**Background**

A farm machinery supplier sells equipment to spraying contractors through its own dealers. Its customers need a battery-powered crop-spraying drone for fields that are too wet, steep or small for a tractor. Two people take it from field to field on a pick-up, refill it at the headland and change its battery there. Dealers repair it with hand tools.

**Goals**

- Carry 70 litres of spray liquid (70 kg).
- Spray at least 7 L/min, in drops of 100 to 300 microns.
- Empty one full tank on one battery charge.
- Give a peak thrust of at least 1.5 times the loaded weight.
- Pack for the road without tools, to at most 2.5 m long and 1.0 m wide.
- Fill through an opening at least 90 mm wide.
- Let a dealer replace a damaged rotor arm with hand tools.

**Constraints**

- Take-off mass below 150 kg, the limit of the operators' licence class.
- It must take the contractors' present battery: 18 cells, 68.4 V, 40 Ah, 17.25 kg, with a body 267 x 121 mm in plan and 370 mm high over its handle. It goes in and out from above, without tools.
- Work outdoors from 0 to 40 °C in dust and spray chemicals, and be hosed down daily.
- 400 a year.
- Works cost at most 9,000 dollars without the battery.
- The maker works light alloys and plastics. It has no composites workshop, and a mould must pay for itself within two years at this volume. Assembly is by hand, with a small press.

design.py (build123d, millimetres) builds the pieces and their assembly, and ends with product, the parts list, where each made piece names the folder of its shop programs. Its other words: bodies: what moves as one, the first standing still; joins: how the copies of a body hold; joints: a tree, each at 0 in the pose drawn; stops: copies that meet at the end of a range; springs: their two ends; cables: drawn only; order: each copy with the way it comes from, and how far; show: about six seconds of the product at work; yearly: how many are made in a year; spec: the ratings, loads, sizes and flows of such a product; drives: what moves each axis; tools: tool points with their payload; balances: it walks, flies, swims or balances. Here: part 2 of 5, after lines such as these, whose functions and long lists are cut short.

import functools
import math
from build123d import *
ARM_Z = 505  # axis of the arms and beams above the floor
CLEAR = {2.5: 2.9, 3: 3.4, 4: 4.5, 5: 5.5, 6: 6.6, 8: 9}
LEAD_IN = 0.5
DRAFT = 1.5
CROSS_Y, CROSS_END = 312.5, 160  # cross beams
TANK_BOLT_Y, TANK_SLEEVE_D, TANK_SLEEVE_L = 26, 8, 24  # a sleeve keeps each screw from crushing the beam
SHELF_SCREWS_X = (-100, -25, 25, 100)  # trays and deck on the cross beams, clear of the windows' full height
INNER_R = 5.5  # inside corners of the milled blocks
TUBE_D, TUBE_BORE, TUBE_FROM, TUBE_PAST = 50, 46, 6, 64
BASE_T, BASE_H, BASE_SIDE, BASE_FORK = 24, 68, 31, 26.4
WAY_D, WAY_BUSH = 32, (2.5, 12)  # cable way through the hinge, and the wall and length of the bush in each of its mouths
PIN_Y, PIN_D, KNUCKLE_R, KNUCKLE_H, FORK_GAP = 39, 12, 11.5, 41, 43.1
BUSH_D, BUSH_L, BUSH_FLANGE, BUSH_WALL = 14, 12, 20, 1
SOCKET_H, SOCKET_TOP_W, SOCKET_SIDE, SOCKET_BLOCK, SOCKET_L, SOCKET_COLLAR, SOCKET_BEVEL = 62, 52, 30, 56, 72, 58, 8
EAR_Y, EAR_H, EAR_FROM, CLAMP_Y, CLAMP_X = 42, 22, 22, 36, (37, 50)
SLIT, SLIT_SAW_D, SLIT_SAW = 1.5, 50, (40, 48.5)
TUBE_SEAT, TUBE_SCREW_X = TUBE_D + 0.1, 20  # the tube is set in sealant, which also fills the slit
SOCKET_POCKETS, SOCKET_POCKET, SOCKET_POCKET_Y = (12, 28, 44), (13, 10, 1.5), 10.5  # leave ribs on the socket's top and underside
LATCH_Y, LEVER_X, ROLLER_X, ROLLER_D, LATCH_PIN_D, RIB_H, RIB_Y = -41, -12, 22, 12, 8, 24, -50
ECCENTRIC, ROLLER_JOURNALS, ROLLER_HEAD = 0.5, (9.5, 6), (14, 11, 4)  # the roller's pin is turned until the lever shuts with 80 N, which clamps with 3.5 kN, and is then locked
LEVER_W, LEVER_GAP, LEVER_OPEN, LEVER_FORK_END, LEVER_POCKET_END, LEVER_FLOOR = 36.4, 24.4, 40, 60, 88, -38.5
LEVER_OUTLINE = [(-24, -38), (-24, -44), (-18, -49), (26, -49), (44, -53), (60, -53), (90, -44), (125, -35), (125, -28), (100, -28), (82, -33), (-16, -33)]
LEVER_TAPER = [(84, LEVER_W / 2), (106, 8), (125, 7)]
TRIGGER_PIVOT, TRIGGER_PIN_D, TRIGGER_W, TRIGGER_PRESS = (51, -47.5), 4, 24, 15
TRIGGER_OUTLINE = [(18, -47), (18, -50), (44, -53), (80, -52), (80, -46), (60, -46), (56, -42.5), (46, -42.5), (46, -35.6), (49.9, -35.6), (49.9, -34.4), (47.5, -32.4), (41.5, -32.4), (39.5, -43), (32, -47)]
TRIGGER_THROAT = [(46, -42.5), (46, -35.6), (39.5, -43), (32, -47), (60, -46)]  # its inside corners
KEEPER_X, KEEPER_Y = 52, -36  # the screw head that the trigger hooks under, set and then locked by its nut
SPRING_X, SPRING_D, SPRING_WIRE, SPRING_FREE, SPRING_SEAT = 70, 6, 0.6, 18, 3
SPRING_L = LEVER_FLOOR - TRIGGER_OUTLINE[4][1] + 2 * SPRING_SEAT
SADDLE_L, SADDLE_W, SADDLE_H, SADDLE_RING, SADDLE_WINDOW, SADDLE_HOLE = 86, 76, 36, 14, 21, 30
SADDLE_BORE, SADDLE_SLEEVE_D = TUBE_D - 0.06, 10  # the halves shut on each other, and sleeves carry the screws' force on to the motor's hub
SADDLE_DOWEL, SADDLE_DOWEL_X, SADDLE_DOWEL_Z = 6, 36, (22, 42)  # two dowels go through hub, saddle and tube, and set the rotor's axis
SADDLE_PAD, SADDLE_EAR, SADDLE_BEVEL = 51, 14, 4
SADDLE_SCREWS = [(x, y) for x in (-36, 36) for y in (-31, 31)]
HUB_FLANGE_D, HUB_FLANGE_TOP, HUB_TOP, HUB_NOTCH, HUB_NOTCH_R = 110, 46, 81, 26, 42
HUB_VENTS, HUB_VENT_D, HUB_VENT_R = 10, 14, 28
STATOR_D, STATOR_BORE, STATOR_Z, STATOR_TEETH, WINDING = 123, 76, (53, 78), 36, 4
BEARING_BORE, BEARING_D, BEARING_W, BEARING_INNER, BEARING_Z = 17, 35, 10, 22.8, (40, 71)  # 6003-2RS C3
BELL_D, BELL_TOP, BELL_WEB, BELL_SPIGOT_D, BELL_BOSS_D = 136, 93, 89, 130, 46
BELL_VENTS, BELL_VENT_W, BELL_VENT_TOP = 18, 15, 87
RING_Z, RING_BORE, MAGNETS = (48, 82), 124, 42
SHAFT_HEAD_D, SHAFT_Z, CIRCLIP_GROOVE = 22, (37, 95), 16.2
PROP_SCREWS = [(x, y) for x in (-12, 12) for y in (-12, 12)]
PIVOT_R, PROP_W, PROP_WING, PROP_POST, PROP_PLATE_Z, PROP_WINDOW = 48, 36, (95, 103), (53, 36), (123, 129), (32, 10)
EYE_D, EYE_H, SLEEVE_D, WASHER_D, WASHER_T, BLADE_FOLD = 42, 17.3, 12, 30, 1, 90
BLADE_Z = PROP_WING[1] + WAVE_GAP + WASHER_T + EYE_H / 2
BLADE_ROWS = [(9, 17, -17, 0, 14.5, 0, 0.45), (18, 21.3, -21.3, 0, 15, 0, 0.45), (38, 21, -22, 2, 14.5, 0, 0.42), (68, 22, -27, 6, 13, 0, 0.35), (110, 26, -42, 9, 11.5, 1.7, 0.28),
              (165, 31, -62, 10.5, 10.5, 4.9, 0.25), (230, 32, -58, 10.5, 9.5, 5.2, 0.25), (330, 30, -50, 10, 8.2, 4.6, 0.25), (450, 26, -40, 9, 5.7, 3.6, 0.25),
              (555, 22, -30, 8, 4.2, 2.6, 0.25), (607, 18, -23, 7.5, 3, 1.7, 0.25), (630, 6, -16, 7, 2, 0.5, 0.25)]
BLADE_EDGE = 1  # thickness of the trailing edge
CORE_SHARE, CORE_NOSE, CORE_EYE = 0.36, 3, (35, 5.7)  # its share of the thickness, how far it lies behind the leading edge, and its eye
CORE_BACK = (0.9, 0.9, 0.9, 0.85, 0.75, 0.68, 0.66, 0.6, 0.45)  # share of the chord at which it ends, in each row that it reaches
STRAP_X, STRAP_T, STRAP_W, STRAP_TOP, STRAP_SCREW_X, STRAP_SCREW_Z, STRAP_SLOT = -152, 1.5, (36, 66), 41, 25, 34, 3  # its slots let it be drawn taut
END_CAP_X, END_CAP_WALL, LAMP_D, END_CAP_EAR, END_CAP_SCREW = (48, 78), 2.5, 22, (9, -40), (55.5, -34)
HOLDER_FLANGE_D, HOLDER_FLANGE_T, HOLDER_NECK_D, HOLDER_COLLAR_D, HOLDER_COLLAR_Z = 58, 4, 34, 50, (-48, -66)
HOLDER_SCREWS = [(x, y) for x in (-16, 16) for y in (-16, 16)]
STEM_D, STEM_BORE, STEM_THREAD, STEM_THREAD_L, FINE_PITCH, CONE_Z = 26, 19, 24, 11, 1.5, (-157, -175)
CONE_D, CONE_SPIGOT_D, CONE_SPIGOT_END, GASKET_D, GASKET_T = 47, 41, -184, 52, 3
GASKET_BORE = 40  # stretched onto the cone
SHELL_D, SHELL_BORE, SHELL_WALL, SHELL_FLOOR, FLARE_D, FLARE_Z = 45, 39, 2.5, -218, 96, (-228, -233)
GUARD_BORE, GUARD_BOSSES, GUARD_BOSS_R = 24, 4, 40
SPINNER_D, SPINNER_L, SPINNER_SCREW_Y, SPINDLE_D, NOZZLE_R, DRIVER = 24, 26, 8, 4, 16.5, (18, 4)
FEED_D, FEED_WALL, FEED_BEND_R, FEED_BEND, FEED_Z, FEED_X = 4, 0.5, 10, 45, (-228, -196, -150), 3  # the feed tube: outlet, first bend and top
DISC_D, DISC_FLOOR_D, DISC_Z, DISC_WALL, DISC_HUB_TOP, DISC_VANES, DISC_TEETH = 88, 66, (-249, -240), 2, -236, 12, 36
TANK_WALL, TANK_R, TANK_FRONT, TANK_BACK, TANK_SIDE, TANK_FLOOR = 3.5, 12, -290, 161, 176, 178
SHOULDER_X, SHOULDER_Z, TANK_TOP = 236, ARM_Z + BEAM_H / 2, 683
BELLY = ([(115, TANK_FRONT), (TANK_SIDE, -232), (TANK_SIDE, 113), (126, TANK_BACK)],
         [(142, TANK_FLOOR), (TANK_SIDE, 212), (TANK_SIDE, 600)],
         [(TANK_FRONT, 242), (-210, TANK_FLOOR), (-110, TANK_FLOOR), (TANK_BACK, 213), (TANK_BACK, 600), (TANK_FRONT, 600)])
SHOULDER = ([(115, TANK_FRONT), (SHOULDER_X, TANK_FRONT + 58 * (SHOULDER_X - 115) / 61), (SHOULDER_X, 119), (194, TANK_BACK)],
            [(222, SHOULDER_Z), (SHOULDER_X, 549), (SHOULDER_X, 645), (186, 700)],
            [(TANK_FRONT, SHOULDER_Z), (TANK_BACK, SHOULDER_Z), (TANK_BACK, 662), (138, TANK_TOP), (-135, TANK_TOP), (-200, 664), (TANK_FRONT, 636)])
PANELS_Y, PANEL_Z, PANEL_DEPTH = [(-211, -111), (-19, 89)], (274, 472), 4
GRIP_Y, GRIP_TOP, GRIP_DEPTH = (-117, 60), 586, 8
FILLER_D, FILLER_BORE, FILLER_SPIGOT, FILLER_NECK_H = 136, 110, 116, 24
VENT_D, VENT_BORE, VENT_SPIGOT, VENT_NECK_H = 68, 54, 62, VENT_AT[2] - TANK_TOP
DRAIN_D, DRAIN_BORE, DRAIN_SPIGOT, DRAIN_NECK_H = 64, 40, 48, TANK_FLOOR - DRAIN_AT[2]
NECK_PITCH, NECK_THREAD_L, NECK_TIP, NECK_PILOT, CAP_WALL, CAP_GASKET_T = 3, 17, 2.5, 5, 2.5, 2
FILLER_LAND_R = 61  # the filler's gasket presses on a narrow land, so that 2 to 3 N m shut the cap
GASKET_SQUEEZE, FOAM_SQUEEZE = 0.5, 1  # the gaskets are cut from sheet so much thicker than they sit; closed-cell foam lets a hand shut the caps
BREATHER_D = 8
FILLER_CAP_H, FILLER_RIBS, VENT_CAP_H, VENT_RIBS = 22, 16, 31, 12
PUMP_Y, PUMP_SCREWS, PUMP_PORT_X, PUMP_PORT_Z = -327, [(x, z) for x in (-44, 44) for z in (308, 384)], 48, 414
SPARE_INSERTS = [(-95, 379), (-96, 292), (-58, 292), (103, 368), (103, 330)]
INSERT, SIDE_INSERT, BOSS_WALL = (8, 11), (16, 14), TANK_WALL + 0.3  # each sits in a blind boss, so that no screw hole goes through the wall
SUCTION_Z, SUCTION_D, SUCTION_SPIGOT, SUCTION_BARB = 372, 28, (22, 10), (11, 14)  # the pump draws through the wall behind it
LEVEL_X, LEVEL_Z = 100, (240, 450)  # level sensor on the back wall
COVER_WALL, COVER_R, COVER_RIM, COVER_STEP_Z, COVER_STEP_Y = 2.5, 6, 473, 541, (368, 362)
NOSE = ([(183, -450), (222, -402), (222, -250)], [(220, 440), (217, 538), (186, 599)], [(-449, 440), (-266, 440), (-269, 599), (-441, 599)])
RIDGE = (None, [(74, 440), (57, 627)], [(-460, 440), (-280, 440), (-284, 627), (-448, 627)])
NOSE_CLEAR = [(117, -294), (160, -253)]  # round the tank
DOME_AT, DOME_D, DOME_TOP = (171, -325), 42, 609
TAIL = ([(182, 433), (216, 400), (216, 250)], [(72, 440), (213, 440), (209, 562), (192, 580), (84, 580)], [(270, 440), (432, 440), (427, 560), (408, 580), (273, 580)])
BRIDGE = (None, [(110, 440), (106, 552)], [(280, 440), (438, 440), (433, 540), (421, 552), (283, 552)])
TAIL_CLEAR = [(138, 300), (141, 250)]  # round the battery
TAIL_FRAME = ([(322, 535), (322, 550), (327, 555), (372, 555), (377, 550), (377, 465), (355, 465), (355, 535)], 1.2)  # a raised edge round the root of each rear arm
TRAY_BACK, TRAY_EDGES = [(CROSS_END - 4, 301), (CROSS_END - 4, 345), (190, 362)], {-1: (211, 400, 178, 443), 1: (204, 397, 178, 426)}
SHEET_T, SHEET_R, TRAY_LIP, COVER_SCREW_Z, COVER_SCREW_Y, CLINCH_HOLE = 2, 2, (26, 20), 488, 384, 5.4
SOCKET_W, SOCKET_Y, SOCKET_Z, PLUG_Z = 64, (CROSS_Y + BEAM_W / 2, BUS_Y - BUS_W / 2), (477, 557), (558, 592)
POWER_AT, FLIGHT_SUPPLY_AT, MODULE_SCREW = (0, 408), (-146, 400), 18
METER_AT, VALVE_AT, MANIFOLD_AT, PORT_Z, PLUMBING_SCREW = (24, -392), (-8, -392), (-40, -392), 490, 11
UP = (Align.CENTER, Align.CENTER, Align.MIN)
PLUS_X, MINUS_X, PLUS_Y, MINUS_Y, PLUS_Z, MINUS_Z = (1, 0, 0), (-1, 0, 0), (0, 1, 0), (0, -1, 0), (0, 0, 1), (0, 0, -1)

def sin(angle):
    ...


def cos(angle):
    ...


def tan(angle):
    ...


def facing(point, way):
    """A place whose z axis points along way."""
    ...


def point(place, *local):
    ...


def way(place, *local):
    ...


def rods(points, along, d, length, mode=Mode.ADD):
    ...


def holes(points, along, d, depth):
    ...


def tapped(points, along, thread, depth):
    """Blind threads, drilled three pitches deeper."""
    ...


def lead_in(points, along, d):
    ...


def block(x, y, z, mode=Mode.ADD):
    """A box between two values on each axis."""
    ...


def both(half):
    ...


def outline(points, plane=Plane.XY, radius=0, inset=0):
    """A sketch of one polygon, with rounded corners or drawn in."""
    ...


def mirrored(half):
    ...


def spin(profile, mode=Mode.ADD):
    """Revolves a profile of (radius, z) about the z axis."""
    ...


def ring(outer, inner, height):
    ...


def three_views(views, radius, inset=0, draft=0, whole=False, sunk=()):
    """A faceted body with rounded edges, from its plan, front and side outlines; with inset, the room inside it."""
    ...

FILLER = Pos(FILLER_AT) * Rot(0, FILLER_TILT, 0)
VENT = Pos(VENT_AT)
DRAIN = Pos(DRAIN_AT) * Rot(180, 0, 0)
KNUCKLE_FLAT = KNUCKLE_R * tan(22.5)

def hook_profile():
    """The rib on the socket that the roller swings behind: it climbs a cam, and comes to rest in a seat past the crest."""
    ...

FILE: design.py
def make_arm_socket():
    near, top, half = PIN_Y - KNUCKLE_R, SOCKET_H / 2, SOCKET_TOP_W / 2
    shoulder = (KNUCKLE_R * sin(22), PIN_Y + KNUCKLE_R * cos(22))
    with BuildPart() as socket:
        extrude(outline(mirrored([(half - SOCKET_BEVEL, -top), (half, SOCKET_BEVEL - top), (half, top - SOCKET_BEVEL), (half - SOCKET_BEVEL, top)]), Plane.YZ), SOCKET_BLOCK)
        block((0, SOCKET_BLOCK), both(SOCKET_SIDE), both(KNUCKLE_H / 2))
        rods([(SOCKET_BLOCK, 0, 0)], PLUS_X, SOCKET_COLLAR, SOCKET_L - SOCKET_BLOCK)
        with BuildSketch() as knuckle:
            with Locations((0, PIN_Y)):
                Circle(KNUCKLE_R)
            add(outline([(-KNUCKLE_FLAT, near), (EAR_FROM + 8, near), (EAR_FROM + 8, SOCKET_SIDE), (EAR_FROM, SOCKET_SIDE), (EAR_FROM, EAR_Y), shoulder, (-KNUCKLE_R * sin(45), PIN_Y - KNUCKLE_R * cos(45))]))
            fillet(knuckle.vertices().sort_by_distance((EAR_FROM, SOCKET_SIDE, 0))[0], 4.5)
        extrude(amount=KNUCKLE_H / 2, both=True)
        with BuildSketch() as ears:  # of the tube clamp
            add(outline([(shoulder[0], SOCKET_SIDE), (SOCKET_BLOCK, SOCKET_SIDE), (SOCKET_BLOCK, EAR_Y), (EAR_FROM, EAR_Y), shoulder]))
            fillet(ears.vertices().sort_by_distance((EAR_FROM, EAR_Y, 0))[0], 12)
        extrude(amount=EAR_H / 2, both=True)
        extrude(hook_profile(), RIB_H / 2, both=True)
        holes([(SOCKET_L, 0, 0)], MINUS_X, TUBE_SEAT, SOCKET_L - TUBE_FROM)
        lead_in([(SOCKET_L, 0, 0)], MINUS_X, TUBE_SEAT)
        holes([(0, 0, 0)], PLUS_X, WAY_D, TUBE_FROM)
        lead_in([(0, 0, 0)], PLUS_X, WAY_D)
        holes([(0, PIN_Y, -top)], PLUS_Z, BUSH_D, SOCKET_H)
        lead_in([(0, PIN_Y, KNUCKLE_H / 2)], MINUS_Z, BUSH_D)
        lead_in([(0, PIN_Y, -KNUCKLE_H / 2)], PLUS_Z, BUSH_D)
        with BuildSketch():  # the slit, as its saw leaves it
            with Locations((SLIT_SAW[0] + SOCKET_L / 2, SLIT_SAW[1])):
                SlotCenterToCenter(SOCKET_L, SLIT_SAW_D)
        extrude(amount=SLIT / 2, both=True, mode=Mode.SUBTRACT)
        holes([(x, CLAMP_Y, 0) for x in CLAMP_X], PLUS_Z, CLEAR[5], EAR_H / 2)
        holes([(x, CLAMP_Y, 0) for x in CLAMP_X], MINUS_Z, 5, EAR_H / 2)
        holes([(TUBE_SCREW_X, 0, -top)], PLUS_Z, 5, SOCKET_H)
        with BuildSketch(Plane.XY.offset(top), Plane.XY.offset(-top)):
            with Locations(*[(x, y) for x in SOCKET_POCKETS for y in both(SOCKET_POCKET_Y)]):
                RectangleRounded(*SOCKET_POCKET[:2], 3.5)
        extrude(amount=SOCKET_POCKET[2], both=True, mode=Mode.SUBTRACT)
        holes([(KEEPER_X, -SOCKET_SIDE, 0)], PLUS_Y, 4, 10)
    return socket.part


def pin_profile(d, grip, head, groove, clip):
    """A headed pin, z = 0 under the head, with a groove for an E-clip DIN 6799."""
    r, slot = d / 2 - 0.015, grip + clip + 0.05
    return [(0, 2.5), (head / 2 - 0.5, 2.5), (head / 2, 2), (head / 2, 0), (r, 0), (r, -grip), (groove / 2, -grip), (groove / 2, -slot), (r, -slot), (r, -slot - 1.5), (r - 1, -slot - 2.5), (0, -slot - 2.5)]


HINGE_PIN = pin_profile(PIN_D, BASE_H + 0.2, 17, 9, 1.1)
LATCH_PIN = pin_profile(LATCH_PIN_D, LEVER_W + 0.2, 12, 6, 0.7)


def make_hinge_pin():
    with BuildPart() as pin:
        spin(HINGE_PIN)
    return pin.part


def make_latch_pin():
    with BuildPart() as pin:
        spin(LATCH_PIN)
    return pin.part


ROLLER_PIN_AT = (ROLLER_X, LATCH_Y + ECCENTRIC)
ROLLER_PIN_Z = (LEVER_W / 2 + 0.2, LEVER_GAP / 2, -LEVER_GAP / 2, -LEVER_W / 2 - 9)  # under its head, both ends of the eccentric, its tip


def make_roller_pin():
    """About its journals. The nut draws the eccentric's shoulder against one cheek of the lever."""
    (head, upper, lower, tip), (wide, slim), (head_d, flats, head_h) = ROLLER_PIN_Z, ROLLER_JOURNALS, ROLLER_HEAD
    with BuildPart() as pin:
        rods([(0, 0, head)], PLUS_Z, head_d, head_h)
        block(both(flats / 2), both(head_d), (head, head + head_h), Mode.INTERSECT)
        rods([(0, 0, upper)], PLUS_Z, wide - 0.03, head - upper)
        rods([(0, -ECCENTRIC, lower)], PLUS_Z, LATCH_PIN_D - 0.03, upper - lower)
        spin([(0, lower), (slim / 2, lower), (slim / 2, tip + 0.6), (slim / 2 - 0.6, tip), (0, tip)])
    return pin.part


def make_latch_roller():
    return ring(ROLLER_D, LATCH_PIN_D + 0.05, RIB_H)


def make_latch_lever():
    with BuildPart() as lever:
        with BuildSketch() as plan:
            add(outline(LEVER_OUTLINE))
            fillet([v for v in plan.vertices() if v.X > LEVER_X], 3.5)
        extrude(amount=LEVER_W / 2, both=True)
        side = [(-30, LEVER_W / 2), *LEVER_TAPER]
        extrude(outline(side + [(x, -z) for x, z in side[::-1]], Plane.XZ), 60, mode=Mode.INTERSECT)
        for end, floor in ((LEVER_FORK_END, 0), (LEVER_POCKET_END, LEVER_FLOOR)):  # between the cheeks, and under the trigger
            with BuildSketch(Plane.XZ.offset(-floor)):
                with Locations((end - 65, 0)):
                    RectangleRounded(130, LEVER_GAP, INNER_R)
            extrude(amount=60, mode=Mode.SUBTRACT)
        holes([(LEVER_X, LATCH_Y, -LEVER_W / 2)], PLUS_Z, LATCH_PIN_D, LEVER_W)
        holes([(*ROLLER_PIN_AT, 0)], PLUS_Z, ROLLER_JOURNALS[0], LEVER_W)
        holes([(*ROLLER_PIN_AT, 0)], MINUS_Z, ROLLER_JOURNALS[1] + 0.1, LEVER_W)
        holes([(*TRIGGER_PIVOT, -LEVER_W / 2)], PLUS_Z, TRIGGER_PIN_D, LEVER_W)
        holes([(SPRING_X, LEVER_FLOOR, 0)], PLUS_Y, SPRING_D + 1, SPRING_SEAT)
    return lever.part


def make_latch_trigger():
    """Its hook goes under the keeper's head, and its heel rests on the roller."""
    with BuildPart() as trigger:
        with BuildSketch() as plan:
            add(outline(TRIGGER_OUTLINE))
            fillet([v for v in plan.vertices() if (round(v.X, 1), round(v.Y, 1)) in TRIGGER_THROAT], 2.6)
        extrude(amount=TRIGGER_W / 2, both=True)
        holes([(*TRIGGER_PIVOT, -TRIGGER_W / 2)], PLUS_Z, TRIGGER_PIN_D + 0.3, TRIGGER_W)
        holes([(SPRING_X, TRIGGER_OUTLINE[4][1], 0)], MINUS_Y, SPRING_D + 1, SPRING_SEAT)
    return trigger.part


def make_trigger_spring():
    return ring(SPRING_D, SPRING_D - 2 * SPRING_WIRE, SPRING_L)


# ================================================================ Rotor drive
def make_motor_saddle():
    """The upper half of the clamp on the arm's end; turned over, it is the lower half."""
    with BuildPart() as saddle:
        block(both(SADDLE_L / 2), both(SADDLE_W / 2), (0, SADDLE_H))
        fillet(saddle.edges().filter_by(Axis.Z), 4)
        for s in (1, -1):
            block(both(SADDLE_L), (s * SADDLE_PAD / 2, s * SADDLE_W), (SADDLE_EAR, SADDLE_H), Mode.SUBTRACT)
        chamfer(saddle.edges().filter_by(Axis.X).group_by(Axis.Z)[-1], SADDLE_BEVEL)
        block(both(SADDLE_L / 2 - SADDLE_RING), both(SADDLE_W), (0, SADDLE_WINDOW), Mode.SUBTRACT)
        holes([(-SADDLE_L, 0, 0)], PLUS_X, SADDLE_BORE, 2 * SADDLE_L)
        holes([(x, 0, 0) for x in both(SADDLE_DOWEL_X)], PLUS_Z, SADDLE_DOWEL, SADDLE_H)
        holes([(0, 0, 0)], PLUS_Z, SADDLE_HOLE, SADDLE_H)
        holes([(x, y, 0) for x, y in SADDLE_SCREWS], PLUS_Z, CLEAR[6], SADDLE_H)
        holes([(x, y, 0) for x, y in HOLDER_SCREWS], PLUS_Z, 4, SADDLE_H)
    return saddle.part


SEAT_R = BEARING_D / 2 - 0.01  # N7, for the bearings' outer rings, which have C3 play
MOTOR_HUB = [(SEAT_R + LEAD_IN, SADDLE_H), (HUB_FLANGE_D / 2 - 1, SADDLE_H), (HUB_FLANGE_D / 2, SADDLE_H + 1), (HUB_FLANGE_D / 2, HUB_FLANGE_TOP), (STATOR_BORE / 2 + 3, HUB_FLANGE_TOP),
             (STATOR_BORE / 2 + 3, STATOR_Z[0]), (STATOR_BORE / 2 - 0.03, STATOR_Z[0]), (STATOR_BORE / 2 - 0.03, STATOR_Z[1] - 1), (STATOR_BORE / 2 - 1, STATOR_Z[1]), (SEAT_R + 3, STATOR_Z[1]),
             (SEAT_R + 3, HUB_TOP), (SEAT_R + LEAD_IN, HUB_TOP), (SEAT_R, HUB_TOP - LEAD_IN), (SEAT_R, BEARING_Z[1]), (SEAT_R - 2.5, BEARING_Z[1]),
             (SEAT_R - 2.5, BEARING_Z[0] + BEARING_W), (SEAT_R, BEARING_Z[0] + BEARING_W), (SEAT_R, SADDLE_H + LEAD_IN)]
HUB_VENTS_AT = [(HUB_VENT_R * cos(angle), HUB_VENT_R * sin(angle), SADDLE_H) for angle in (360 * (n + 0.5) / HUB_VENTS for n in range(HUB_VENTS))]


def make_motor_hub():
    """Carries the stator outside and both bearings inside."""
    with BuildPart() as hub:
        spin(MOTOR_HUB)
        holes(HUB_VENTS_AT, PLUS_Z, HUB_VENT_D, HUB_TOP)
        holes([(x, 0, SADDLE_H) for x in both(SADDLE_DOWEL_X)], PLUS_Z, SADDLE_DOWEL + 0.1, SADDLE_DOWEL_Z[1] + 1 - SADDLE_H)
        holes([(x, y, SADDLE_H) for x, y in SADDLE_SCREWS], PLUS_Z, 6, HUB_FLANGE_TOP - SADDLE_H)
        with BuildSketch(Plane.XY.offset(SADDLE_H)):  # for the phase leads
            with Locations((-HUB_NOTCH_R - 15, 0)):
                RectangleRounded(30, HUB_NOTCH, INNER_R)
        extrude(amount=HUB_FLANGE_TOP - SADDLE_H, mode=Mode.SUBTRACT)
    return hub.part


BELL_FOOT, BELL_INNER = STATOR_Z[1] + 0.5, RING_BORE / 2 - 0.5
MOTOR_BELL = [(BEARING_BORE / 2, HUB_TOP), (BEARING_INNER / 2 - 0.2, HUB_TOP), (BEARING_INNER / 2 - 0.2, RING_Z[1]), (BELL_BOSS_D / 2, RING_Z[1]), (BELL_BOSS_D / 2, BELL_WEB), (BELL_INNER, BELL_WEB),
              (BELL_INNER, BELL_FOOT), (BELL_SPIGOT_D / 2 - 0.03 - LEAD_IN, BELL_FOOT), (BELL_SPIGOT_D / 2 - 0.03, BELL_FOOT + LEAD_IN), (BELL_SPIGOT_D / 2 - 0.03, RING_Z[1]), (BELL_D / 2, RING_Z[1]), (BELL_D / 2, BELL_WEB),
              (BELL_D / 2 - 2, BELL_TOP - 2), (BELL_D / 2 - 16, BELL_TOP), (BEARING_BORE / 2 + LEAD_IN, BELL_TOP), (BEARING_BORE / 2, BELL_TOP - LEAD_IN)]


def make_motor_bell():
    """The magnet ring hangs on the posts between its vents, which fan air through the windings."""
    with BuildPart() as bell:
        spin(MOTOR_BELL)
        with Locations((0, 0, BELL_FOOT)):
            with PolarLocations(BELL_D / 2 - 4, BELL_VENTS):
                Box(16, BELL_VENT_W, BELL_VENT_TOP - BELL_FOOT, align=UP, mode=Mode.SUBTRACT)
        holes([(x, y, HUB_TOP) for x, y in PROP_SCREWS], PLUS_Z, 5, BELL_TOP - HUB_TOP)
    return bell.part


JOURNAL_R = BEARING_BORE / 2 + 0.005  # m5, for the inner rings
MOTOR_SHAFT = [(0, SHAFT_Z[1]), (SHAFT_HEAD_D / 2 - 0.53, SHAFT_Z[1]), (SHAFT_HEAD_D / 2 - 0.03, SHAFT_Z[1] - 0.5), (SHAFT_HEAD_D / 2 - 0.03, BELL_TOP), (JOURNAL_R + 0.025, BELL_TOP), (JOURNAL_R + 0.025, HUB_TOP + 0.5),
               (JOURNAL_R, HUB_TOP), (JOURNAL_R, BEARING_Z[0]), (CIRCLIP_GROOVE / 2, BEARING_Z[0]), (CIRCLIP_GROOVE / 2, BEARING_Z[0] - 1.1), (JOURNAL_R, BEARING_Z[0] - 1.1),
               (JOURNAL_R, SHAFT_Z[0] + LEAD_IN), (JOURNAL_R - LEAD_IN, SHAFT_Z[0]), (0, SHAFT_Z[0])]


def make_motor_shaft():
    with BuildPart() as shaft:
        spin(MOTOR_SHAFT)
    return shaft.part


def make_propeller_hub():
    with BuildPart() as hub:
        with BuildSketch(Plane.XY.offset(PROP_WING[0])):
            SlotCenterToCenter(2 * PIVOT_R, PROP_W)
        extrude(amount=PROP_WING[1] - PROP_WING[0])
        block(both(PROP_POST[0] / 2), both(PROP_POST[1] / 2), (BELL_TOP, PROP_PLATE_Z[0]))  # the blades fold against this post
        holes([(0, 0, BELL_TOP)], PLUS_Z, SHAFT_HEAD_D, 40)
        lead_in([(0, 0, BELL_TOP)], PLUS_Z, SHAFT_HEAD_D)
        holes([(x, y, BELL_TOP) for x, y in PROP_SCREWS], PLUS_Z, CLEAR[5], 40)
        holes([(x, 0, BELL_TOP) for x in both(PIVOT_R)], PLUS_Z, 8, 30)
        with BuildSketch(Plane.XZ):
            with Locations((0, BLADE_Z)):
                SlotOverall(*PROP_WINDOW)
        extrude(amount=PROP_W, both=True, mode=Mode.SUBTRACT)
    return hub.part


def make_propeller_plate():
    with BuildPart() as plate:
        with BuildSketch():
            SlotCenterToCenter(2 * PIVOT_R, PROP_W)
            with Locations(*PROP_SCREWS):
                Circle(CLEAR[5] / 2, mode=Mode.SUBTRACT)
            with Locations(*[(x, 0) for x in both(PIVOT_R)]):
                Circle(8.1 / 2, mode=Mode.SUBTRACT)
        extrude(amount=PROP_PLATE_Z[1] - PROP_PLATE_Z[0])
    return plate.part


def make_blade_sleeve():
    return ring(SLEEVE_D, 8.1, PROP_PLATE_Z[0] - PROP_WING[1])


def make_blade_washer():
    return ring(WASHER_D, SLEEVE_D + 0.2, WASHER_T)


STRAP_LEG = [(STRAP_W[0] / 2, 0), (STRAP_W[0] / 2, 3), (STRAP_W[1] / 2, 27), (STRAP_W[1] / 2, STRAP_TOP)]
STRAP_EYE = (14, 20)  # diameter and height of the hole that lightens each leg


def make_controller_strap():
    """Goes under the arm, which runs along x, and up both sides of the controller."""
    r = TUBE_D / 2
    with BuildPart() as strap:
        with BuildSketch(Plane.YZ):
            Circle(r + STRAP_T)
            Circle(r, mode=Mode.SUBTRACT)
            split(bisect_by=Plane.XZ, keep=Keep.TOP)
        extrude(amount=STRAP_W[0] / 2, both=True)
        for y in (r, -r - STRAP_T):
            extrude(outline(mirrored(STRAP_LEG), Plane.XZ.offset(y)), STRAP_T)
        with BuildSketch(Plane.XZ):
            with Locations(*[(x, STRAP_SCREW_Z) for x in both(STRAP_SCREW_X)]):
                SlotCenterToCenter(STRAP_SLOT, CLEAR[4], rotation=90)
        extrude(amount=TUBE_D, both=True, mode=Mode.SUBTRACT)
        holes([(0, -TUBE_D, STRAP_EYE[1])], PLUS_Y, STRAP_EYE[0], 2 * TUBE_D)
    return strap.part


def end_cap_room():
    r, (mouth, face) = TUBE_D / 2, END_CAP_X
    with BuildPart() as room:
        revolve(outline([(mouth, 0), (mouth, r + 0.16), (TUBE_PAST, r), (TUBE_PAST, r - 1), (face - 11, r - 1.2), (face - END_CAP_WALL, LAMP_D / 2 + 4), (face - END_CAP_WALL, LAMP_D / 2), (face, LAMP_D / 2), (face, 0)]), Axis.X)
        extrude(outline([(mouth, -1.2), (TUBE_PAST - 1, -1), (TUBE_PAST - 1, 1), (mouth, 1.2)], Plane.XY.offset(END_CAP_EAR[1])), 20)  # slit
    return room.part


def end_cap_body():
    r, (mouth, face), (wide, low) = TUBE_D / 2 + END_CAP_WALL, END_CAP_X, END_CAP_EAR
    with BuildPart() as cap:
        revolve(outline([(mouth, 0), (mouth, r + 0.3), (face - 10, r - 0.2), (face, LAMP_D / 2 + 5.5), (face, 0)]), Axis.X)
        extrude(outline(mirrored([(wide / 2, low), (wide / 2, -20)]), Plane.YZ.offset(mouth)), TUBE_PAST - 1 - mouth, taper=0.6)  # ears for the pinch screw
    return cap.part


def make_end_cap():
    with BuildPart() as cap:
        add(end_cap_body())
        add(end_cap_room(), mode=Mode.SUBTRACT)
        holes([(END_CAP_SCREW[0], -10, END_CAP_SCREW[1])], PLUS_Y, CLEAR[3], 20)
    return cap.part


# ================================================================ Atomizer
STEM_HOLDER = [(STEM_THREAD / 2 + 0.5, 2 - SADDLE_H), (SADDLE_HOLE / 2 - 0.6, 2 - SADDLE_H), (SADDLE_HOLE / 2 - 0.1, 1.5 - SADDLE_H), (SADDLE_HOLE / 2 - 0.1, -SADDLE_H), (HOLDER_FLANGE_D / 2, -SADDLE_H),
               (HOLDER_FLANGE_D / 2, -SADDLE_H - HOLDER_FLANGE_T), (HOLDER_NECK_D / 2, -SADDLE_H - HOLDER_FLANGE_T), (HOLDER_NECK_D / 2, HOLDER_COLLAR_Z[0]), (HOLDER_COLLAR_D / 2 - 3, HOLDER_COLLAR_Z[0]),
               (HOLDER_COLLAR_D / 2, HOLDER_COLLAR_Z[1] + 5), (HOLDER_COLLAR_D / 2, HOLDER_COLLAR_Z[1]), (STEM_THREAD / 2, HOLDER_COLLAR_Z[1]), (STEM_THREAD / 2, HOLDER_COLLAR_Z[1] + STEM_THREAD_L + 1),
               (STEM_THREAD / 2 + 0.5, HOLDER_COLLAR_Z[1] + STEM_THREAD_L + 1)]


def make_stem_holder():
    with BuildPart() as holder:
        spin(STEM_HOLDER)
        holes([(x, y, 0) for x, y in HOLDER_SCREWS], MINUS_Z, CLEAR[4], 50)
        with BuildSketch(Plane.XY.offset(HOLDER_COLLAR_Z[1])):  # flutes for the screwdriver
            for x, y in HOLDER_SCREWS:
                SlotCenterPoint((2 * x, 2 * y), (x, y), 10)
        extrude(amount=20, mode=Mode.SUBTRACT)
    return holder.part


STEM_L = HOLDER_COLLAR_Z[1] - CONE_Z[0]
RELIEF_R = STEM_THREAD / 2 - 1.2
STEM_END = [(STEM_D / 2, 0), (RELIEF_R, 0), (RELIEF_R, 3), (STEM_THREAD / 2, 3), (STEM_THREAD / 2, STEM_THREAD_L - 1), (STEM_THREAD / 2 - 1, STEM_THREAD_L), (STEM_BORE / 2, STEM_THREAD_L)]


def make_stem():
    with BuildPart() as stem:
        spin([(r, STEM_L / 2 + z) for r, z in STEM_END] + [(r, -STEM_L / 2 - z) for r, z in STEM_END[::-1]])
    return stem.part


SHELL_TOP, SHELL_UNDER = CONE_Z[1] - GASKET_T, SHELL_FLOOR - SHELL_WALL
FLOOR_HOLES = [(NOZZLE_R * cos(60 * n), NOZZLE_R * sin(60 * n)) for n in range(6)]  # the feed tube, then tie screws and drains in turn
TIE_SCREWS, TIE_THREAD_L = FLOOR_HOLES[1::2], 12
ATOMIZER_CONE = [(STEM_THREAD / 2, CONE_Z[0]), (STEM_D / 2 + 1.5, CONE_Z[0]), (CONE_D / 2, CONE_Z[1] + 2), (CONE_D / 2, CONE_Z[1]), (CONE_SPIGOT_D / 2 - 0.05, CONE_Z[1]),
                 (CONE_SPIGOT_D / 2 - 0.05, CONE_SPIGOT_END + LEAD_IN), (CONE_SPIGOT_D / 2 - 0.05 - LEAD_IN, CONE_SPIGOT_END), (STEM_THREAD / 2 + 0.5, CONE_SPIGOT_END),
                 (STEM_THREAD / 2 + 0.5, CONE_Z[0] - STEM_THREAD_L), (STEM_THREAD / 2, CONE_Z[0] - STEM_THREAD_L)]


def make_atomizer_cone():
    with BuildPart() as cone:
        spin(ATOMIZER_CONE)
        tapped([(x, y, CONE_SPIGOT_END) for x, y in TIE_SCREWS], PLUS_Z, 3, TIE_THREAD_L)
    return cone.part


def make_atomizer_gasket():
    return ring(GASKET_D, GASKET_BORE, GASKET_T + GASKET_SQUEEZE)


ATOMIZER_HOUSING = [(SHELL_D / 2, SHELL_UNDER), (SHELL_D / 2, SHELL_TOP), (CONE_SPIGOT_D / 2 + 0.3, SHELL_TOP), (CONE_SPIGOT_D / 2, SHELL_TOP - 0.3), (CONE_SPIGOT_D / 2, CONE_SPIGOT_END), (SHELL_BORE / 2, CONE_SPIGOT_END),
                    (SHELL_BORE / 2, SHELL_FLOOR), (SPINDLE_D / 2 + 1.5, SHELL_FLOOR), (SPINDLE_D / 2 + 1.5, SHELL_UNDER)]


def make_atomizer_housing():
    """An aluminium cup that goes straight onto the cone. The motor is screwed to its floor, and its wall gives the motor's 13 W to the rotor's wash at 45 K."""
    with BuildPart() as housing:
        spin(ATOMIZER_HOUSING)
        holes([(*FLOOR_HOLES[0], SHELL_UNDER)], PLUS_Z, FEED_D + 0.1, SHELL_WALL)
        holes([(x, y, SHELL_UNDER) for x, y in FLOOR_HOLES[1:]], PLUS_Z, CLEAR[3], SHELL_WALL)
        holes([(0, y, SHELL_UNDER) for y in both(SPINNER_SCREW_Y)], PLUS_Z, CLEAR[2.5], SHELL_WALL)
    return housing.part


GUARD_UNDER = SHELL_UNDER - SHELL_WALL
GUARD_SKIRT = [(FLARE_D / 2 - SHELL_WALL, FLARE_Z[1]), (FLARE_D / 2 - SHELL_WALL - 0.2, FLARE_Z[0] - 1.6), (FLARE_D / 2 - 6, FLARE_Z[0] + 0.6), (SHELL_D / 2 + 7, GUARD_UNDER)]


def make_atomizer_guard():
    """Lies under the housing's floor, and flares out over the disc."""
    with BuildPart() as guard:
        spin([(GUARD_BORE / 2, GUARD_UNDER), (GUARD_BORE / 2, SHELL_UNDER), (SHELL_D / 2 + 0.15, SHELL_UNDER), (SHELL_D / 2 + 0.25, SHELL_FLOOR), (SHELL_D / 2 + 2.2, SHELL_FLOOR), (SHELL_D / 2 + 4, SHELL_UNDER + 1),
              (FLARE_D / 2 - 5, FLARE_Z[0] + 3), (FLARE_D / 2 - 0.2, FLARE_Z[0]), (FLARE_D / 2, FLARE_Z[1]), *GUARD_SKIRT])
        with Locations((0, 0, FLARE_Z[0] + 2)):
            with PolarLocations(GUARD_BOSS_R, GUARD_BOSSES, 45):
                Cone(2.6, 2.3, 5, align=UP)
        holes([(x, y, GUARD_UNDER) for x, y in FLOOR_HOLES[::2]], PLUS_Z, FEED_D + 0.4, SHELL_WALL)
        holes([(x, y, GUARD_UNDER) for x, y in TIE_SCREWS], PLUS_Z, CLEAR[3], SHELL_WALL)
    return guard.part


FEED_CORNER = FEED_Z[1] + FEED_BEND_R * tan(FEED_BEND / 2)
FEED_PATH = [(NOZZLE_R, 0, FEED_Z[0]), (NOZZLE_R, 0, FEED_CORNER), (FEED_X, 0, FEED_CORNER + (NOZZLE_R - FEED_X) / tan(FEED_BEND)), (FEED_X, 0, FEED_Z[2])]


def make_feed_tube():
    """Takes the liquid from the valve in the stem, past the motor and through the floor, so that the housing holds no joint."""
    with BuildPart() as tube:
        with BuildLine() as path:
            FilletPolyline(*FEED_PATH, radius=FEED_BEND_R)
        with BuildSketch(Plane(FEED_PATH[0])):
            Circle(FEED_D / 2)
            Circle(FEED_D / 2 - FEED_WALL, mode=Mode.SUBTRACT)
        sweep(path=path.line)
    return tube.part


DISC_NUT_Z, SPINDLE_FLAT = DISC_Z[0] + 6, 1.5
DISC_UNDER = [(DISC_D / 2, DISC_Z[1] - 1), (DISC_FLOOR_D / 2, DISC_Z[0]), (5.7, DISC_Z[0]), (5.5, DISC_NUT_Z), (0, DISC_NUT_Z)]


def make_atomizer_disc():
    """A dish whose vanes fling the liquid through the teeth on its rim."""
    floor, rim = DISC_Z[0] + DISC_WALL, DISC_Z[1]
    with BuildPart() as disc:
        spin([(0, DISC_HUB_TOP), (5.2, DISC_HUB_TOP), (5.4, DISC_NUT_Z + DISC_WALL), (7.5, DISC_NUT_Z + DISC_WALL), (7.8, floor), (DISC_FLOOR_D / 2 - 0.7, floor), (DISC_D / 2 - 2.4, rim), (DISC_D / 2 - 0.05, rim), *DISC_UNDER])
        with BuildPart(mode=Mode.PRIVATE) as vane:
            extrude(outline([(NOZZLE_R + 4, -0.8), (DISC_D / 2 - 3, -0.8), (DISC_D / 2 - 3, 0.8), (NOZZLE_R + 4, 0.8)], Plane.XY.offset(floor - 0.5)), rim - floor, taper=DRAFT)
            spin([(0, floor - 0.5), (DISC_FLOOR_D / 2 - 0.5, floor - 0.5), (DISC_D / 2 - 1.8, rim), (0, rim)], Mode.INTERSECT)
        with PolarLocations(0, DISC_VANES):
            add(vane.part)
        with Locations((0, 0, rim)):
            with PolarLocations(DISC_D / 2 - 1.2, DISC_TEETH):
                Cone(1, 0.7, 5.5, align=UP)
        with BuildSketch(Plane.XY.offset(DISC_NUT_Z)):  # on the flat of the motor's shaft
            Circle(SPINDLE_D / 2 + 0.05)
            split(bisect_by=Plane.YZ.offset(SPINDLE_FLAT + 0.05), keep=Keep.BOTTOM)
        extrude(amount=DISC_HUB_TOP - DISC_NUT_Z, mode=Mode.SUBTRACT)
    return disc.part


# ================================================================ Tank
def side_panel(y, z, face, depth, slope, cut):
    """A shallow panel with sloping edges and cut corners, for the side wall at x = face, before the tank's edges are rounded."""
    corners = [(y[0] + cut, z[0]), (y[1] - cut, z[0]), (y[1], z[0] + cut), (y[1], z[1] - cut), (y[1] - cut, z[1]), (y[0] + cut, z[1]), (y[0], z[1] - cut), (y[0], z[0] + cut)]
    with BuildPart() as panel:
        loft([outline(corners, Plane.YZ.offset(face - TANK_R - down), inset=down / tan(slope) - TANK_R * tan(slope / 2)) for down in (-1, depth)], ruled=True)
    return panel.part


def filler_stub():
    """The moulded stub that carries the filler's neck."""
    with BuildPart() as stub:
        rods([(0, 0, -FILLER_NECK_H)], MINUS_Z, FILLER_D, 70)
        fillet(stub.edges().group_by(Axis.Z)[-1], TANK_WALL + 3)
    return stub.part


def tank_tiers(inset=0, plain=False):
    """The belly and the shoulder, with their sunk panels or without."""
    panels = [side_panel(y, PANEL_Z, TANK_SIDE, PANEL_DEPTH, 25, 18) for y in PANELS_Y]
    grip = [side_panel(GRIP_Y, (SHOULDER_Z - 50, GRIP_TOP), SHOULDER_X, GRIP_DEPTH, 30, 22)]
    return [three_views(views, TANK_R, inset, sunk=() if plain else sunk) for views, sunk in ((BELLY, panels), (SHOULDER, grip))]


@functools.cache
def tank_body(plain=False):
    """The closed moulding."""
    with BuildPart() as tank:
        add(tank_tiers(plain=plain))
        add(FILLER * filler_stub())
    return tank.part


def insert_boss(d, length):
    """What the powder builds up round a pin of the mould, with a fillet into the wall; z = 0 on the tank's outside."""
    r, end, root = d / 2 + BOSS_WALL, -length - BOSS_WALL, 1.6
    with BuildPart() as boss:
        spin([(0, 0), (r + root, 0), (r + root, -TANK_WALL), (r, -TANK_WALL - root), (r, end), (0, end)])
        fillet(boss.edges().group_by(Axis.Z)[0], TANK_WALL + 0.7)
    return boss.part


@functools.cache
def tank_room():
    """75 litres to the brim."""
    with BuildPart() as room:
        add(tank_body(plain=True))
        offset(amount=-TANK_WALL, kind=Kind.ARC)
        for full, dented in zip(tank_tiers(TANK_WALL, plain=True), tank_tiers(TANK_WALL)):
            add((full - dented).solids(), mode=Mode.SUBTRACT)
        add([place * insert_boss(*size) for place, size in TANK_INSERTS], mode=Mode.SUBTRACT)
    return room.part

FRONT_INSERTS = [facing((x, TANK_FRONT, z), MINUS_Y) for x, z in PUMP_SCREWS + SPARE_INSERTS]
BACK_INSERTS = [facing((LEVEL_X, TANK_BACK, z), PLUS_Y) for z in LEVEL_Z]
SIDE_INSERTS = [facing((sx * TANK_SIDE, y, ARM_Z), (sx, 0, 0)) for sx in (1, -1) for y in both(TANK_BOLT_Y)]
SUCTION = facing((0, TANK_FRONT, SUCTION_Z), MINUS_Y)
TANK_INSERTS = [*[(place, INSERT) for place in FRONT_INSERTS + BACK_INSERTS], *[(place, SIDE_INSERT) for place in SIDE_INSERTS]]
TANK_HOLES = [(FILLER * Pos(0, 0, -FILLER_NECK_H), FILLER_SPIGOT), (VENT * Pos(0, 0, -VENT_NECK_H), VENT_SPIGOT), (DRAIN * Pos(0, 0, -DRAIN_NECK_H), DRAIN_SPIGOT), (SUCTION, SUCTION_D)]


def insert_rooms():
    return [place * Solid.make_cylinder(d / 2, length, Plane.XY.offset(-length)) for place, (d, length) in TANK_INSERTS]


def make_tank():
    with BuildPart() as tank:
        add(tank_body())
        add([tank_room(), *insert_rooms()], mode=Mode.SUBTRACT)
        add([place * Solid.make_cylinder(d / 2, 8, Plane.XY.offset(-7)) for place, d in TANK_HOLES], mode=Mode.SUBTRACT)
    return tank.part


def neck_profile(d, bore, spigot, height, flange, land=None):
    """From the rim at z = 0: the land that seals, pilot, thread, relief, a flange that lies on the tank, and a spigot through its wall."""
    r, waist, foot = d / 2, d / 2 - NECK_PITCH, min(4, height - NECK_THREAD_L - 5)
    rim = [(land, 0), (land + 1, -1.5), (r - 2.2, -1.5)] if land else [(r - 2.2, 0)]
    return [(bore / 2, 0), *rim, (r - 2.2, -NECK_PILOT), (r, -NECK_PILOT - 1.5), (r, -NECK_THREAD_L), (waist, -NECK_THREAD_L), (waist, foot - height), (flange / 2, foot - height), (flange / 2, -height),
            (spigot / 2 - 0.1, -height), (spigot / 2 - 0.1, -height - TANK_WALL), (bore / 2, -height - TANK_WALL)]


FILLER_NECK = neck_profile(FILLER_D, FILLER_BORE, FILLER_SPIGOT, FILLER_NECK_H, FILLER_D - 4, FILLER_LAND_R)
VENT_NECK = neck_profile(VENT_D, VENT_BORE, VENT_SPIGOT, VENT_NECK_H, VENT_D + 6)
DRAIN_NECK = neck_profile(DRAIN_D, DRAIN_BORE, DRAIN_SPIGOT, DRAIN_NECK_H, DRAIN_D + 2)


def make_filler_neck():
    with BuildPart() as piece:
        spin(FILLER_NECK)
    return piece.part


def make_vent_neck():
    with BuildPart() as piece:
        spin(VENT_NECK)
    return piece.part


def make_drain_neck():
    with BuildPart() as piece:
        spin(DRAIN_NECK)
    return piece.part


def cap_core(thread):
    return thread / 2 - 0.54 * NECK_PITCH


def cap_room(thread, height):
    """Inside a screw cap as it is moulded; its gasket lies on z = 0."""
    rim = CAP_GASKET_T + CAP_WALL - height
    with BuildPart() as room:
        spin([(0, CAP_GASKET_T), (cap_core(thread) - 0.3, CAP_GASKET_T), (cap_core(thread), rim), (0, rim)])
    return room.part


def cap_blank(thread, height, ribs):
    top, r = CAP_GASKET_T + CAP_WALL, thread / 2 + CAP_WALL
    foot, lean = top - height, height * tan(DRAFT)
    with BuildPart() as cap:
        spin([(0, foot), (r + lean, foot), (r, top), (0, top)])
        fillet(cap.edges().group_by(Axis.Z)[-1], 2)
        with Locations((0, 0, foot)):
            with PolarLocations(r + 0.3, ribs):
                Cone(2.4, 2.4 - lean, height - 3, align=UP)  # grip ribs
        add(cap_room(thread, height), mode=Mode.SUBTRACT)
    return cap.part


def filler_cap_blank():
    with BuildPart() as cap:
        add(cap_blank(FILLER_D, FILLER_CAP_H, FILLER_RIBS))
        with BuildSketch(Plane.XY.offset(CAP_GASKET_T + CAP_WALL)):
            with Locations((-22, 0), (22, 0)):
                SlotOverall(108, 2.5, rotation=90)
            Circle(7)
        extrude(amount=1, taper=10)  # two ridges and the middle boss
    return cap.part


def vent_cap_blank():
    with BuildPart() as cap:
        add(cap_blank(VENT_D, VENT_CAP_H, VENT_RIBS))
        holes([(0, 0, 0)], PLUS_Z, BREATHER_D, 10)
    return cap.part


def make_filler_cap():
    with BuildPart() as cap:
        add(filler_cap_blank())
        holes([(0, 0, -NECK_TIP)], MINUS_Z, FILLER_D, FILLER_CAP_H)
    return cap.part


def make_vent_cap():
    with BuildPart() as cap:
        add(vent_cap_blank())
        holes([(0, 0, -NECK_TIP)], MINUS_Z, VENT_D, VENT_CAP_H)
    return cap.part


def make_filler_gasket():
    return ring(2 * cap_core(FILLER_D), FILLER_BORE + 7, CAP_GASKET_T + FOAM_SQUEEZE)


def make_vent_gasket():
    return ring(2 * cap_core(VENT_D), VENT_BORE, CAP_GASKET_T + FOAM_SQUEEZE)


# ================================================================ Covers
def under_rim(sy):
    """All that lies below a cover's rim, which steps up over the arm roots."""
    steps = [(520, COVER_RIM), (COVER_STEP_Y[0], COVER_RIM), (COVER_STEP_Y[1], COVER_STEP_Z), (200, COVER_STEP_Z), (200, 400), (520, 400)]
    with BuildPart() as below:
        extrude(outline([(sy * y, z) for y, z in steps], Plane.YZ), 300, both=True)
    return below.part


def clearing(half, inset):
    """The upright room that a cover leaves for the tank or the battery."""
    with BuildPart() as room:
        loft([outline(mirrored(half), Plane.XY.offset(COVER_STEP_Z + rise), inset=-inset - rise * tan(DRAFT)) for rise in (-120, 120)], ruled=True)
    return room.part


@functools.cache
def nose_body(inset=0):
    with BuildPart() as nose:
        add(three_views(NOSE, COVER_R, inset, DRAFT))
        add(three_views(RIDGE, 2 * COVER_R, inset))
        with BuildPart(mode=Mode.PRIVATE) as dome:  # over a satellite antenna
            with Locations((0, 0, DOME_TOP - 60)):
                Cone(DOME_D / 2 + 2 - inset, DOME_D / 2 - inset, 60 - inset, align=UP)
            fillet(dome.edges().group_by(Axis.Z)[-1], COVER_R + 2 - inset)
        add([Pos(x, DOME_AT[1], 0) * dome.part for x in both(DOME_AT[0])])
        add(clearing(NOSE_CLEAR, inset), mode=Mode.SUBTRACT)
    return nose.part


@functools.cache
def tail_body(inset=0):
    with BuildPart() as tail:
        add(three_views(TAIL, COVER_R, inset, DRAFT, whole=True))
        if not inset:
            with BuildPart():
                add(three_views(TAIL, COVER_R, -TAIL_FRAME[1], DRAFT, whole=True))
                extrude(outline(TAIL_FRAME[0], Plane.YZ.offset(200)), 20, taper=5, mode=Mode.INTERSECT)
        mirror(about=Plane.YZ)
        add(three_views(BRIDGE, COVER_R, inset))
        add(clearing(TAIL_CLEAR, inset), mode=Mode.SUBTRACT)
    return tail.part


def wall_at(a, b):
    """A cover's wall that runs from a to b, each (out, z): its outside at the screws' height, and its lean."""
    slope = (abs(a[0]) - abs(b[0])) / (b[1] - a[1])
    return abs(a[0]) - slope * (COVER_SCREW_Z - a[1]), math.degrees(math.atan(slope))


COVER_WALLS = {-1: (wall_at(RIDGE[2][0], RIDGE[2][3]), wall_at(*NOSE[1][:2])), 1: (wall_at(*BRIDGE[2][1:3]), wall_at(*TAIL[1][1:3]))}


def cover_screws(sy):
    """The three screws of a cover, on its outside and square to its walls."""
    (end, end_lean), (side, side_lean) = COVER_WALLS[sy]
    return [facing((0, sy * end, COVER_SCREW_Z), (0, sy * cos(end_lean), sin(end_lean))),
            *[facing((sx * side, sy * COVER_SCREW_Y, COVER_SCREW_Z), (sx * cos(side_lean), 0, sin(side_lean))) for sx in (1, -1)]]


def plug_window():
    """The battery socket stands up through the tail cover."""
    with BuildPart() as window:
        with BuildSketch(Plane.XY.offset(BRIDGE[1][1][1] - 6)):
            with Locations((0, sum(SOCKET_Y) / 2)):
                RectangleRounded(SOCKET_W + 4, SOCKET_Y[1] - SOCKET_Y[0] + 4, 3)
        extrude(amount=10, taper=-5)
    return window.part


def cover(body, sy, windows=()):
    with BuildPart() as piece:
        add(body())
        add([body(COVER_WALL), under_rim(sy), *windows], mode=Mode.SUBTRACT)
        for screw in cover_screws(sy):
            holes([point(screw, 0, 0, 1)], way(screw, 0, 0, -1), CLEAR[4], 2 * COVER_WALL)
    return piece.part


def make_nose_cover():
    return cover(nose_body, -1)


def make_tail_cover():
    return cover(tail_body, 1, [plug_window()])


# ================================================================ Propeller
def skin_height(row, y, side):
    """Of a section's upper (1) or lower (-1) skin, or of the line between them (0)."""
    _, lead, trail, pitch, thick, camber, top = row
    s = min(1, (lead - y) / (lead - trail))
    full = math.sqrt(s / top) * ((1 - s) / (1 - top)) ** ((1 - top) / (2 * top)) * (thick - BLADE_EDGE / 2)
    return y * tan(pitch) + 4 * s * (1 - s) * camber + min(0.1, pitch / 100) * full + side * (full + BLADE_EDGE * math.sqrt(s)) / 2


def aerofoil(row):
    """A section of the blade: round nose toward +y, hollow underside, blunt trailing edge."""
    def spot(s, side):
        y = row[1] + (row[2] - row[1]) * s
        return Vector(row[0], y, skin_height(row, y, side))
    stations = [1, 0.75, 0.5, 0.28, 0.12, 0.03]
    points = [spot(s, 1) for s in stations] + [spot(0, 1)] + [spot(s, -1) for s in stations[::-1]]
    return Face(Wire([Edge.make_spline(points, parameters=list(range(len(points)))), Edge.make_line(points[-1], points[0])]))


def core_section(row, back):
    """The middle layer of a section."""
    front, rear = row[1] - CORE_NOSE, row[1] + (row[2] - row[1]) * back
    across = [front + (rear - front) * s for s in (0, 0.08, 0.25, 0.6, 1)]
    upper, lower = ([Vector(row[0], y, skin_height(row, y, side * CORE_SHARE)) for y in across[::side]] for side in (1, -1))
    skins = [Edge.make_spline(points, parameters=list(range(len(points)))) for points in (upper, lower)]
    return Face(Wire([skins[0], Edge.make_line(upper[-1], lower[0]), skins[1], Edge.make_line(lower[-1], upper[0])]))


def blade_shape(sections, eye_d, eye_h, ruled=False):
    r, lean = eye_d / 2, eye_h / 2 * tan(2 * DRAFT)
    with BuildPart() as shape:
        loft(sections, ruled=ruled)
        spin([(0, -eye_h / 2), (r - lean, -eye_h / 2), (r, 0), (r - lean, eye_h / 2), (0, eye_h / 2)])
        holes([(0, 0, -eye_h)], PLUS_Z, SLEEVE_D + 0.2, 2 * eye_h)
    return shape.part


def other_hand(piece):
    with BuildPart() as mirrored:
        add(mirror(piece, Plane.XZ, mode=Mode.PRIVATE))
    return mirrored.part


@functools.cache
def whole_blade():
    return blade_shape([aerofoil(row) for row in BLADE_ROWS], EYE_D, EYE_H)


@functools.cache
def whole_core():
    return blade_shape([core_section(row, back) for row, back in zip(BLADE_ROWS, CORE_BACK)], *CORE_EYE, ruled=True)


def make_blade_core_anticlockwise():
    r = CORE_EYE[0] / 2
    with BuildPart() as core:
        add(whole_core())
        block((-r - 1, 0.3 - r), both(r), both(r), Mode.SUBTRACT)  # a flat, which leaves room for the gate's stub
    return core.part


def make_blade_core_clockwise():
    return other_hand(make_blade_core_anticlockwise())


@functools.cache
def make_blade_anticlockwise():
    with BuildPart() as blade:
        add(whole_blade())
        add(whole_core(), mode=Mode.SUBTRACT)
    return blade.part


def make_blade_clockwise():
    return other_hand(make_blade_anticlockwise())


# ================================================================ Trays, deck, bracket, bus bars and board
TRAY_TOP = COVER_RIM + SHEET_T


def flange(start, angle, leg, thick=SHEET_T, inner=SHEET_R):
    """The section of a bend that starts at (start, 0) on a sheet's underside and turns up through angle, with its straight leg."""
    outer = inner + thick
    centre, out, along = Vector(start, outer), Vector(sin(angle), -cos(angle)), Vector(cos(angle), sin(angle))
    with BuildSketch(Plane.XZ) as section:
        with BuildLine():
            CenterArc(centre, outer, -90, angle)
            Polyline(centre + out * outer, centre + out * outer + along * leg, centre + out * inner + along * leg, centre + out * inner)
            CenterArc(centre, inner, -90, angle)
            Line((start, thick), (start, 0))
        make_face()
    return section.sketch


def tray_lips(sy):
    """For each lip that a cover is screwed to: its heading, where it lies across that, where its bend starts, its angle."""
    outer, lips = SHEET_R + SHEET_T, []
    for (wall, lean), heading, across in zip(COVER_WALLS[sy] + COVER_WALLS[sy][1:], (90 * sy, 0, 180), (0, sy * COVER_SCREW_Y, -sy * COVER_SCREW_Y)):
        rise = COVER_SCREW_Z - COVER_RIM - outer
        start = wall + rise * tan(lean) - (COVER_WALL + outer) / cos(lean)
        lips.append((heading, across, start, 90 + lean, rise * cos(lean) - (wall - start) * sin(lean)))
    return lips


def tray_plan(sy, openings):
    """The flat floor of a tray, with a tab out to each lip's bend."""
    side, side_end, end_half, end = TRAY_EDGES[sy]
    half = TRAY_BACK + [(side, TRAY_BACK[-1][1]), (side, side_end), (end_half, end)]
    with BuildSketch() as plan:
        add(outline(mirrored([(x, sy * y) for x, y in half]), radius=2))
        for heading, across, start, _, _ in tray_lips(sy):
            with Locations(Rot(0, 0, heading) * Pos(start - 10, across)):
                Rectangle(20, TRAY_LIP[0])
        for (x, y), d in openings + [((x, sy * CROSS_Y), CLEAR[4]) for x in SHELF_SCREWS_X]:
            with Locations((x, y)):
                Circle(d / 2, mode=Mode.SUBTRACT)
    return plan.sketch


def tray(sy, openings):
    with BuildPart() as piece:
        extrude(tray_plan(sy, openings), SHEET_T)
        for heading, across, start, angle, _ in tray_lips(sy):
            extrude(Rot(0, 0, heading) * Pos(0, across, 0) * flange(start, angle, TRAY_LIP[1]), TRAY_LIP[0] / 2, both=True)
        for screw in cover_screws(sy):
            holes([screw.position - Vector(0, 0, COVER_RIM)], way(screw, 0, 0, -1), CLINCH_HOLE, 3 * COVER_WALL)
    return piece.part


def pair(at, dx, dy):
    return [(at[0] + s * dx, at[1] + s * dy) for s in (-1, 1)]


PLUMBING_SCREWS = [screw for at in (METER_AT, VALVE_AT, MANIFOLD_AT) for screw in pair(at, 0, PLUMBING_SCREW)]
SUPPLY_SCREWS = pair(POWER_AT, 2 * MODULE_SCREW, 0) + pair(FLIGHT_SUPPLY_AT, MODULE_SCREW, 0)
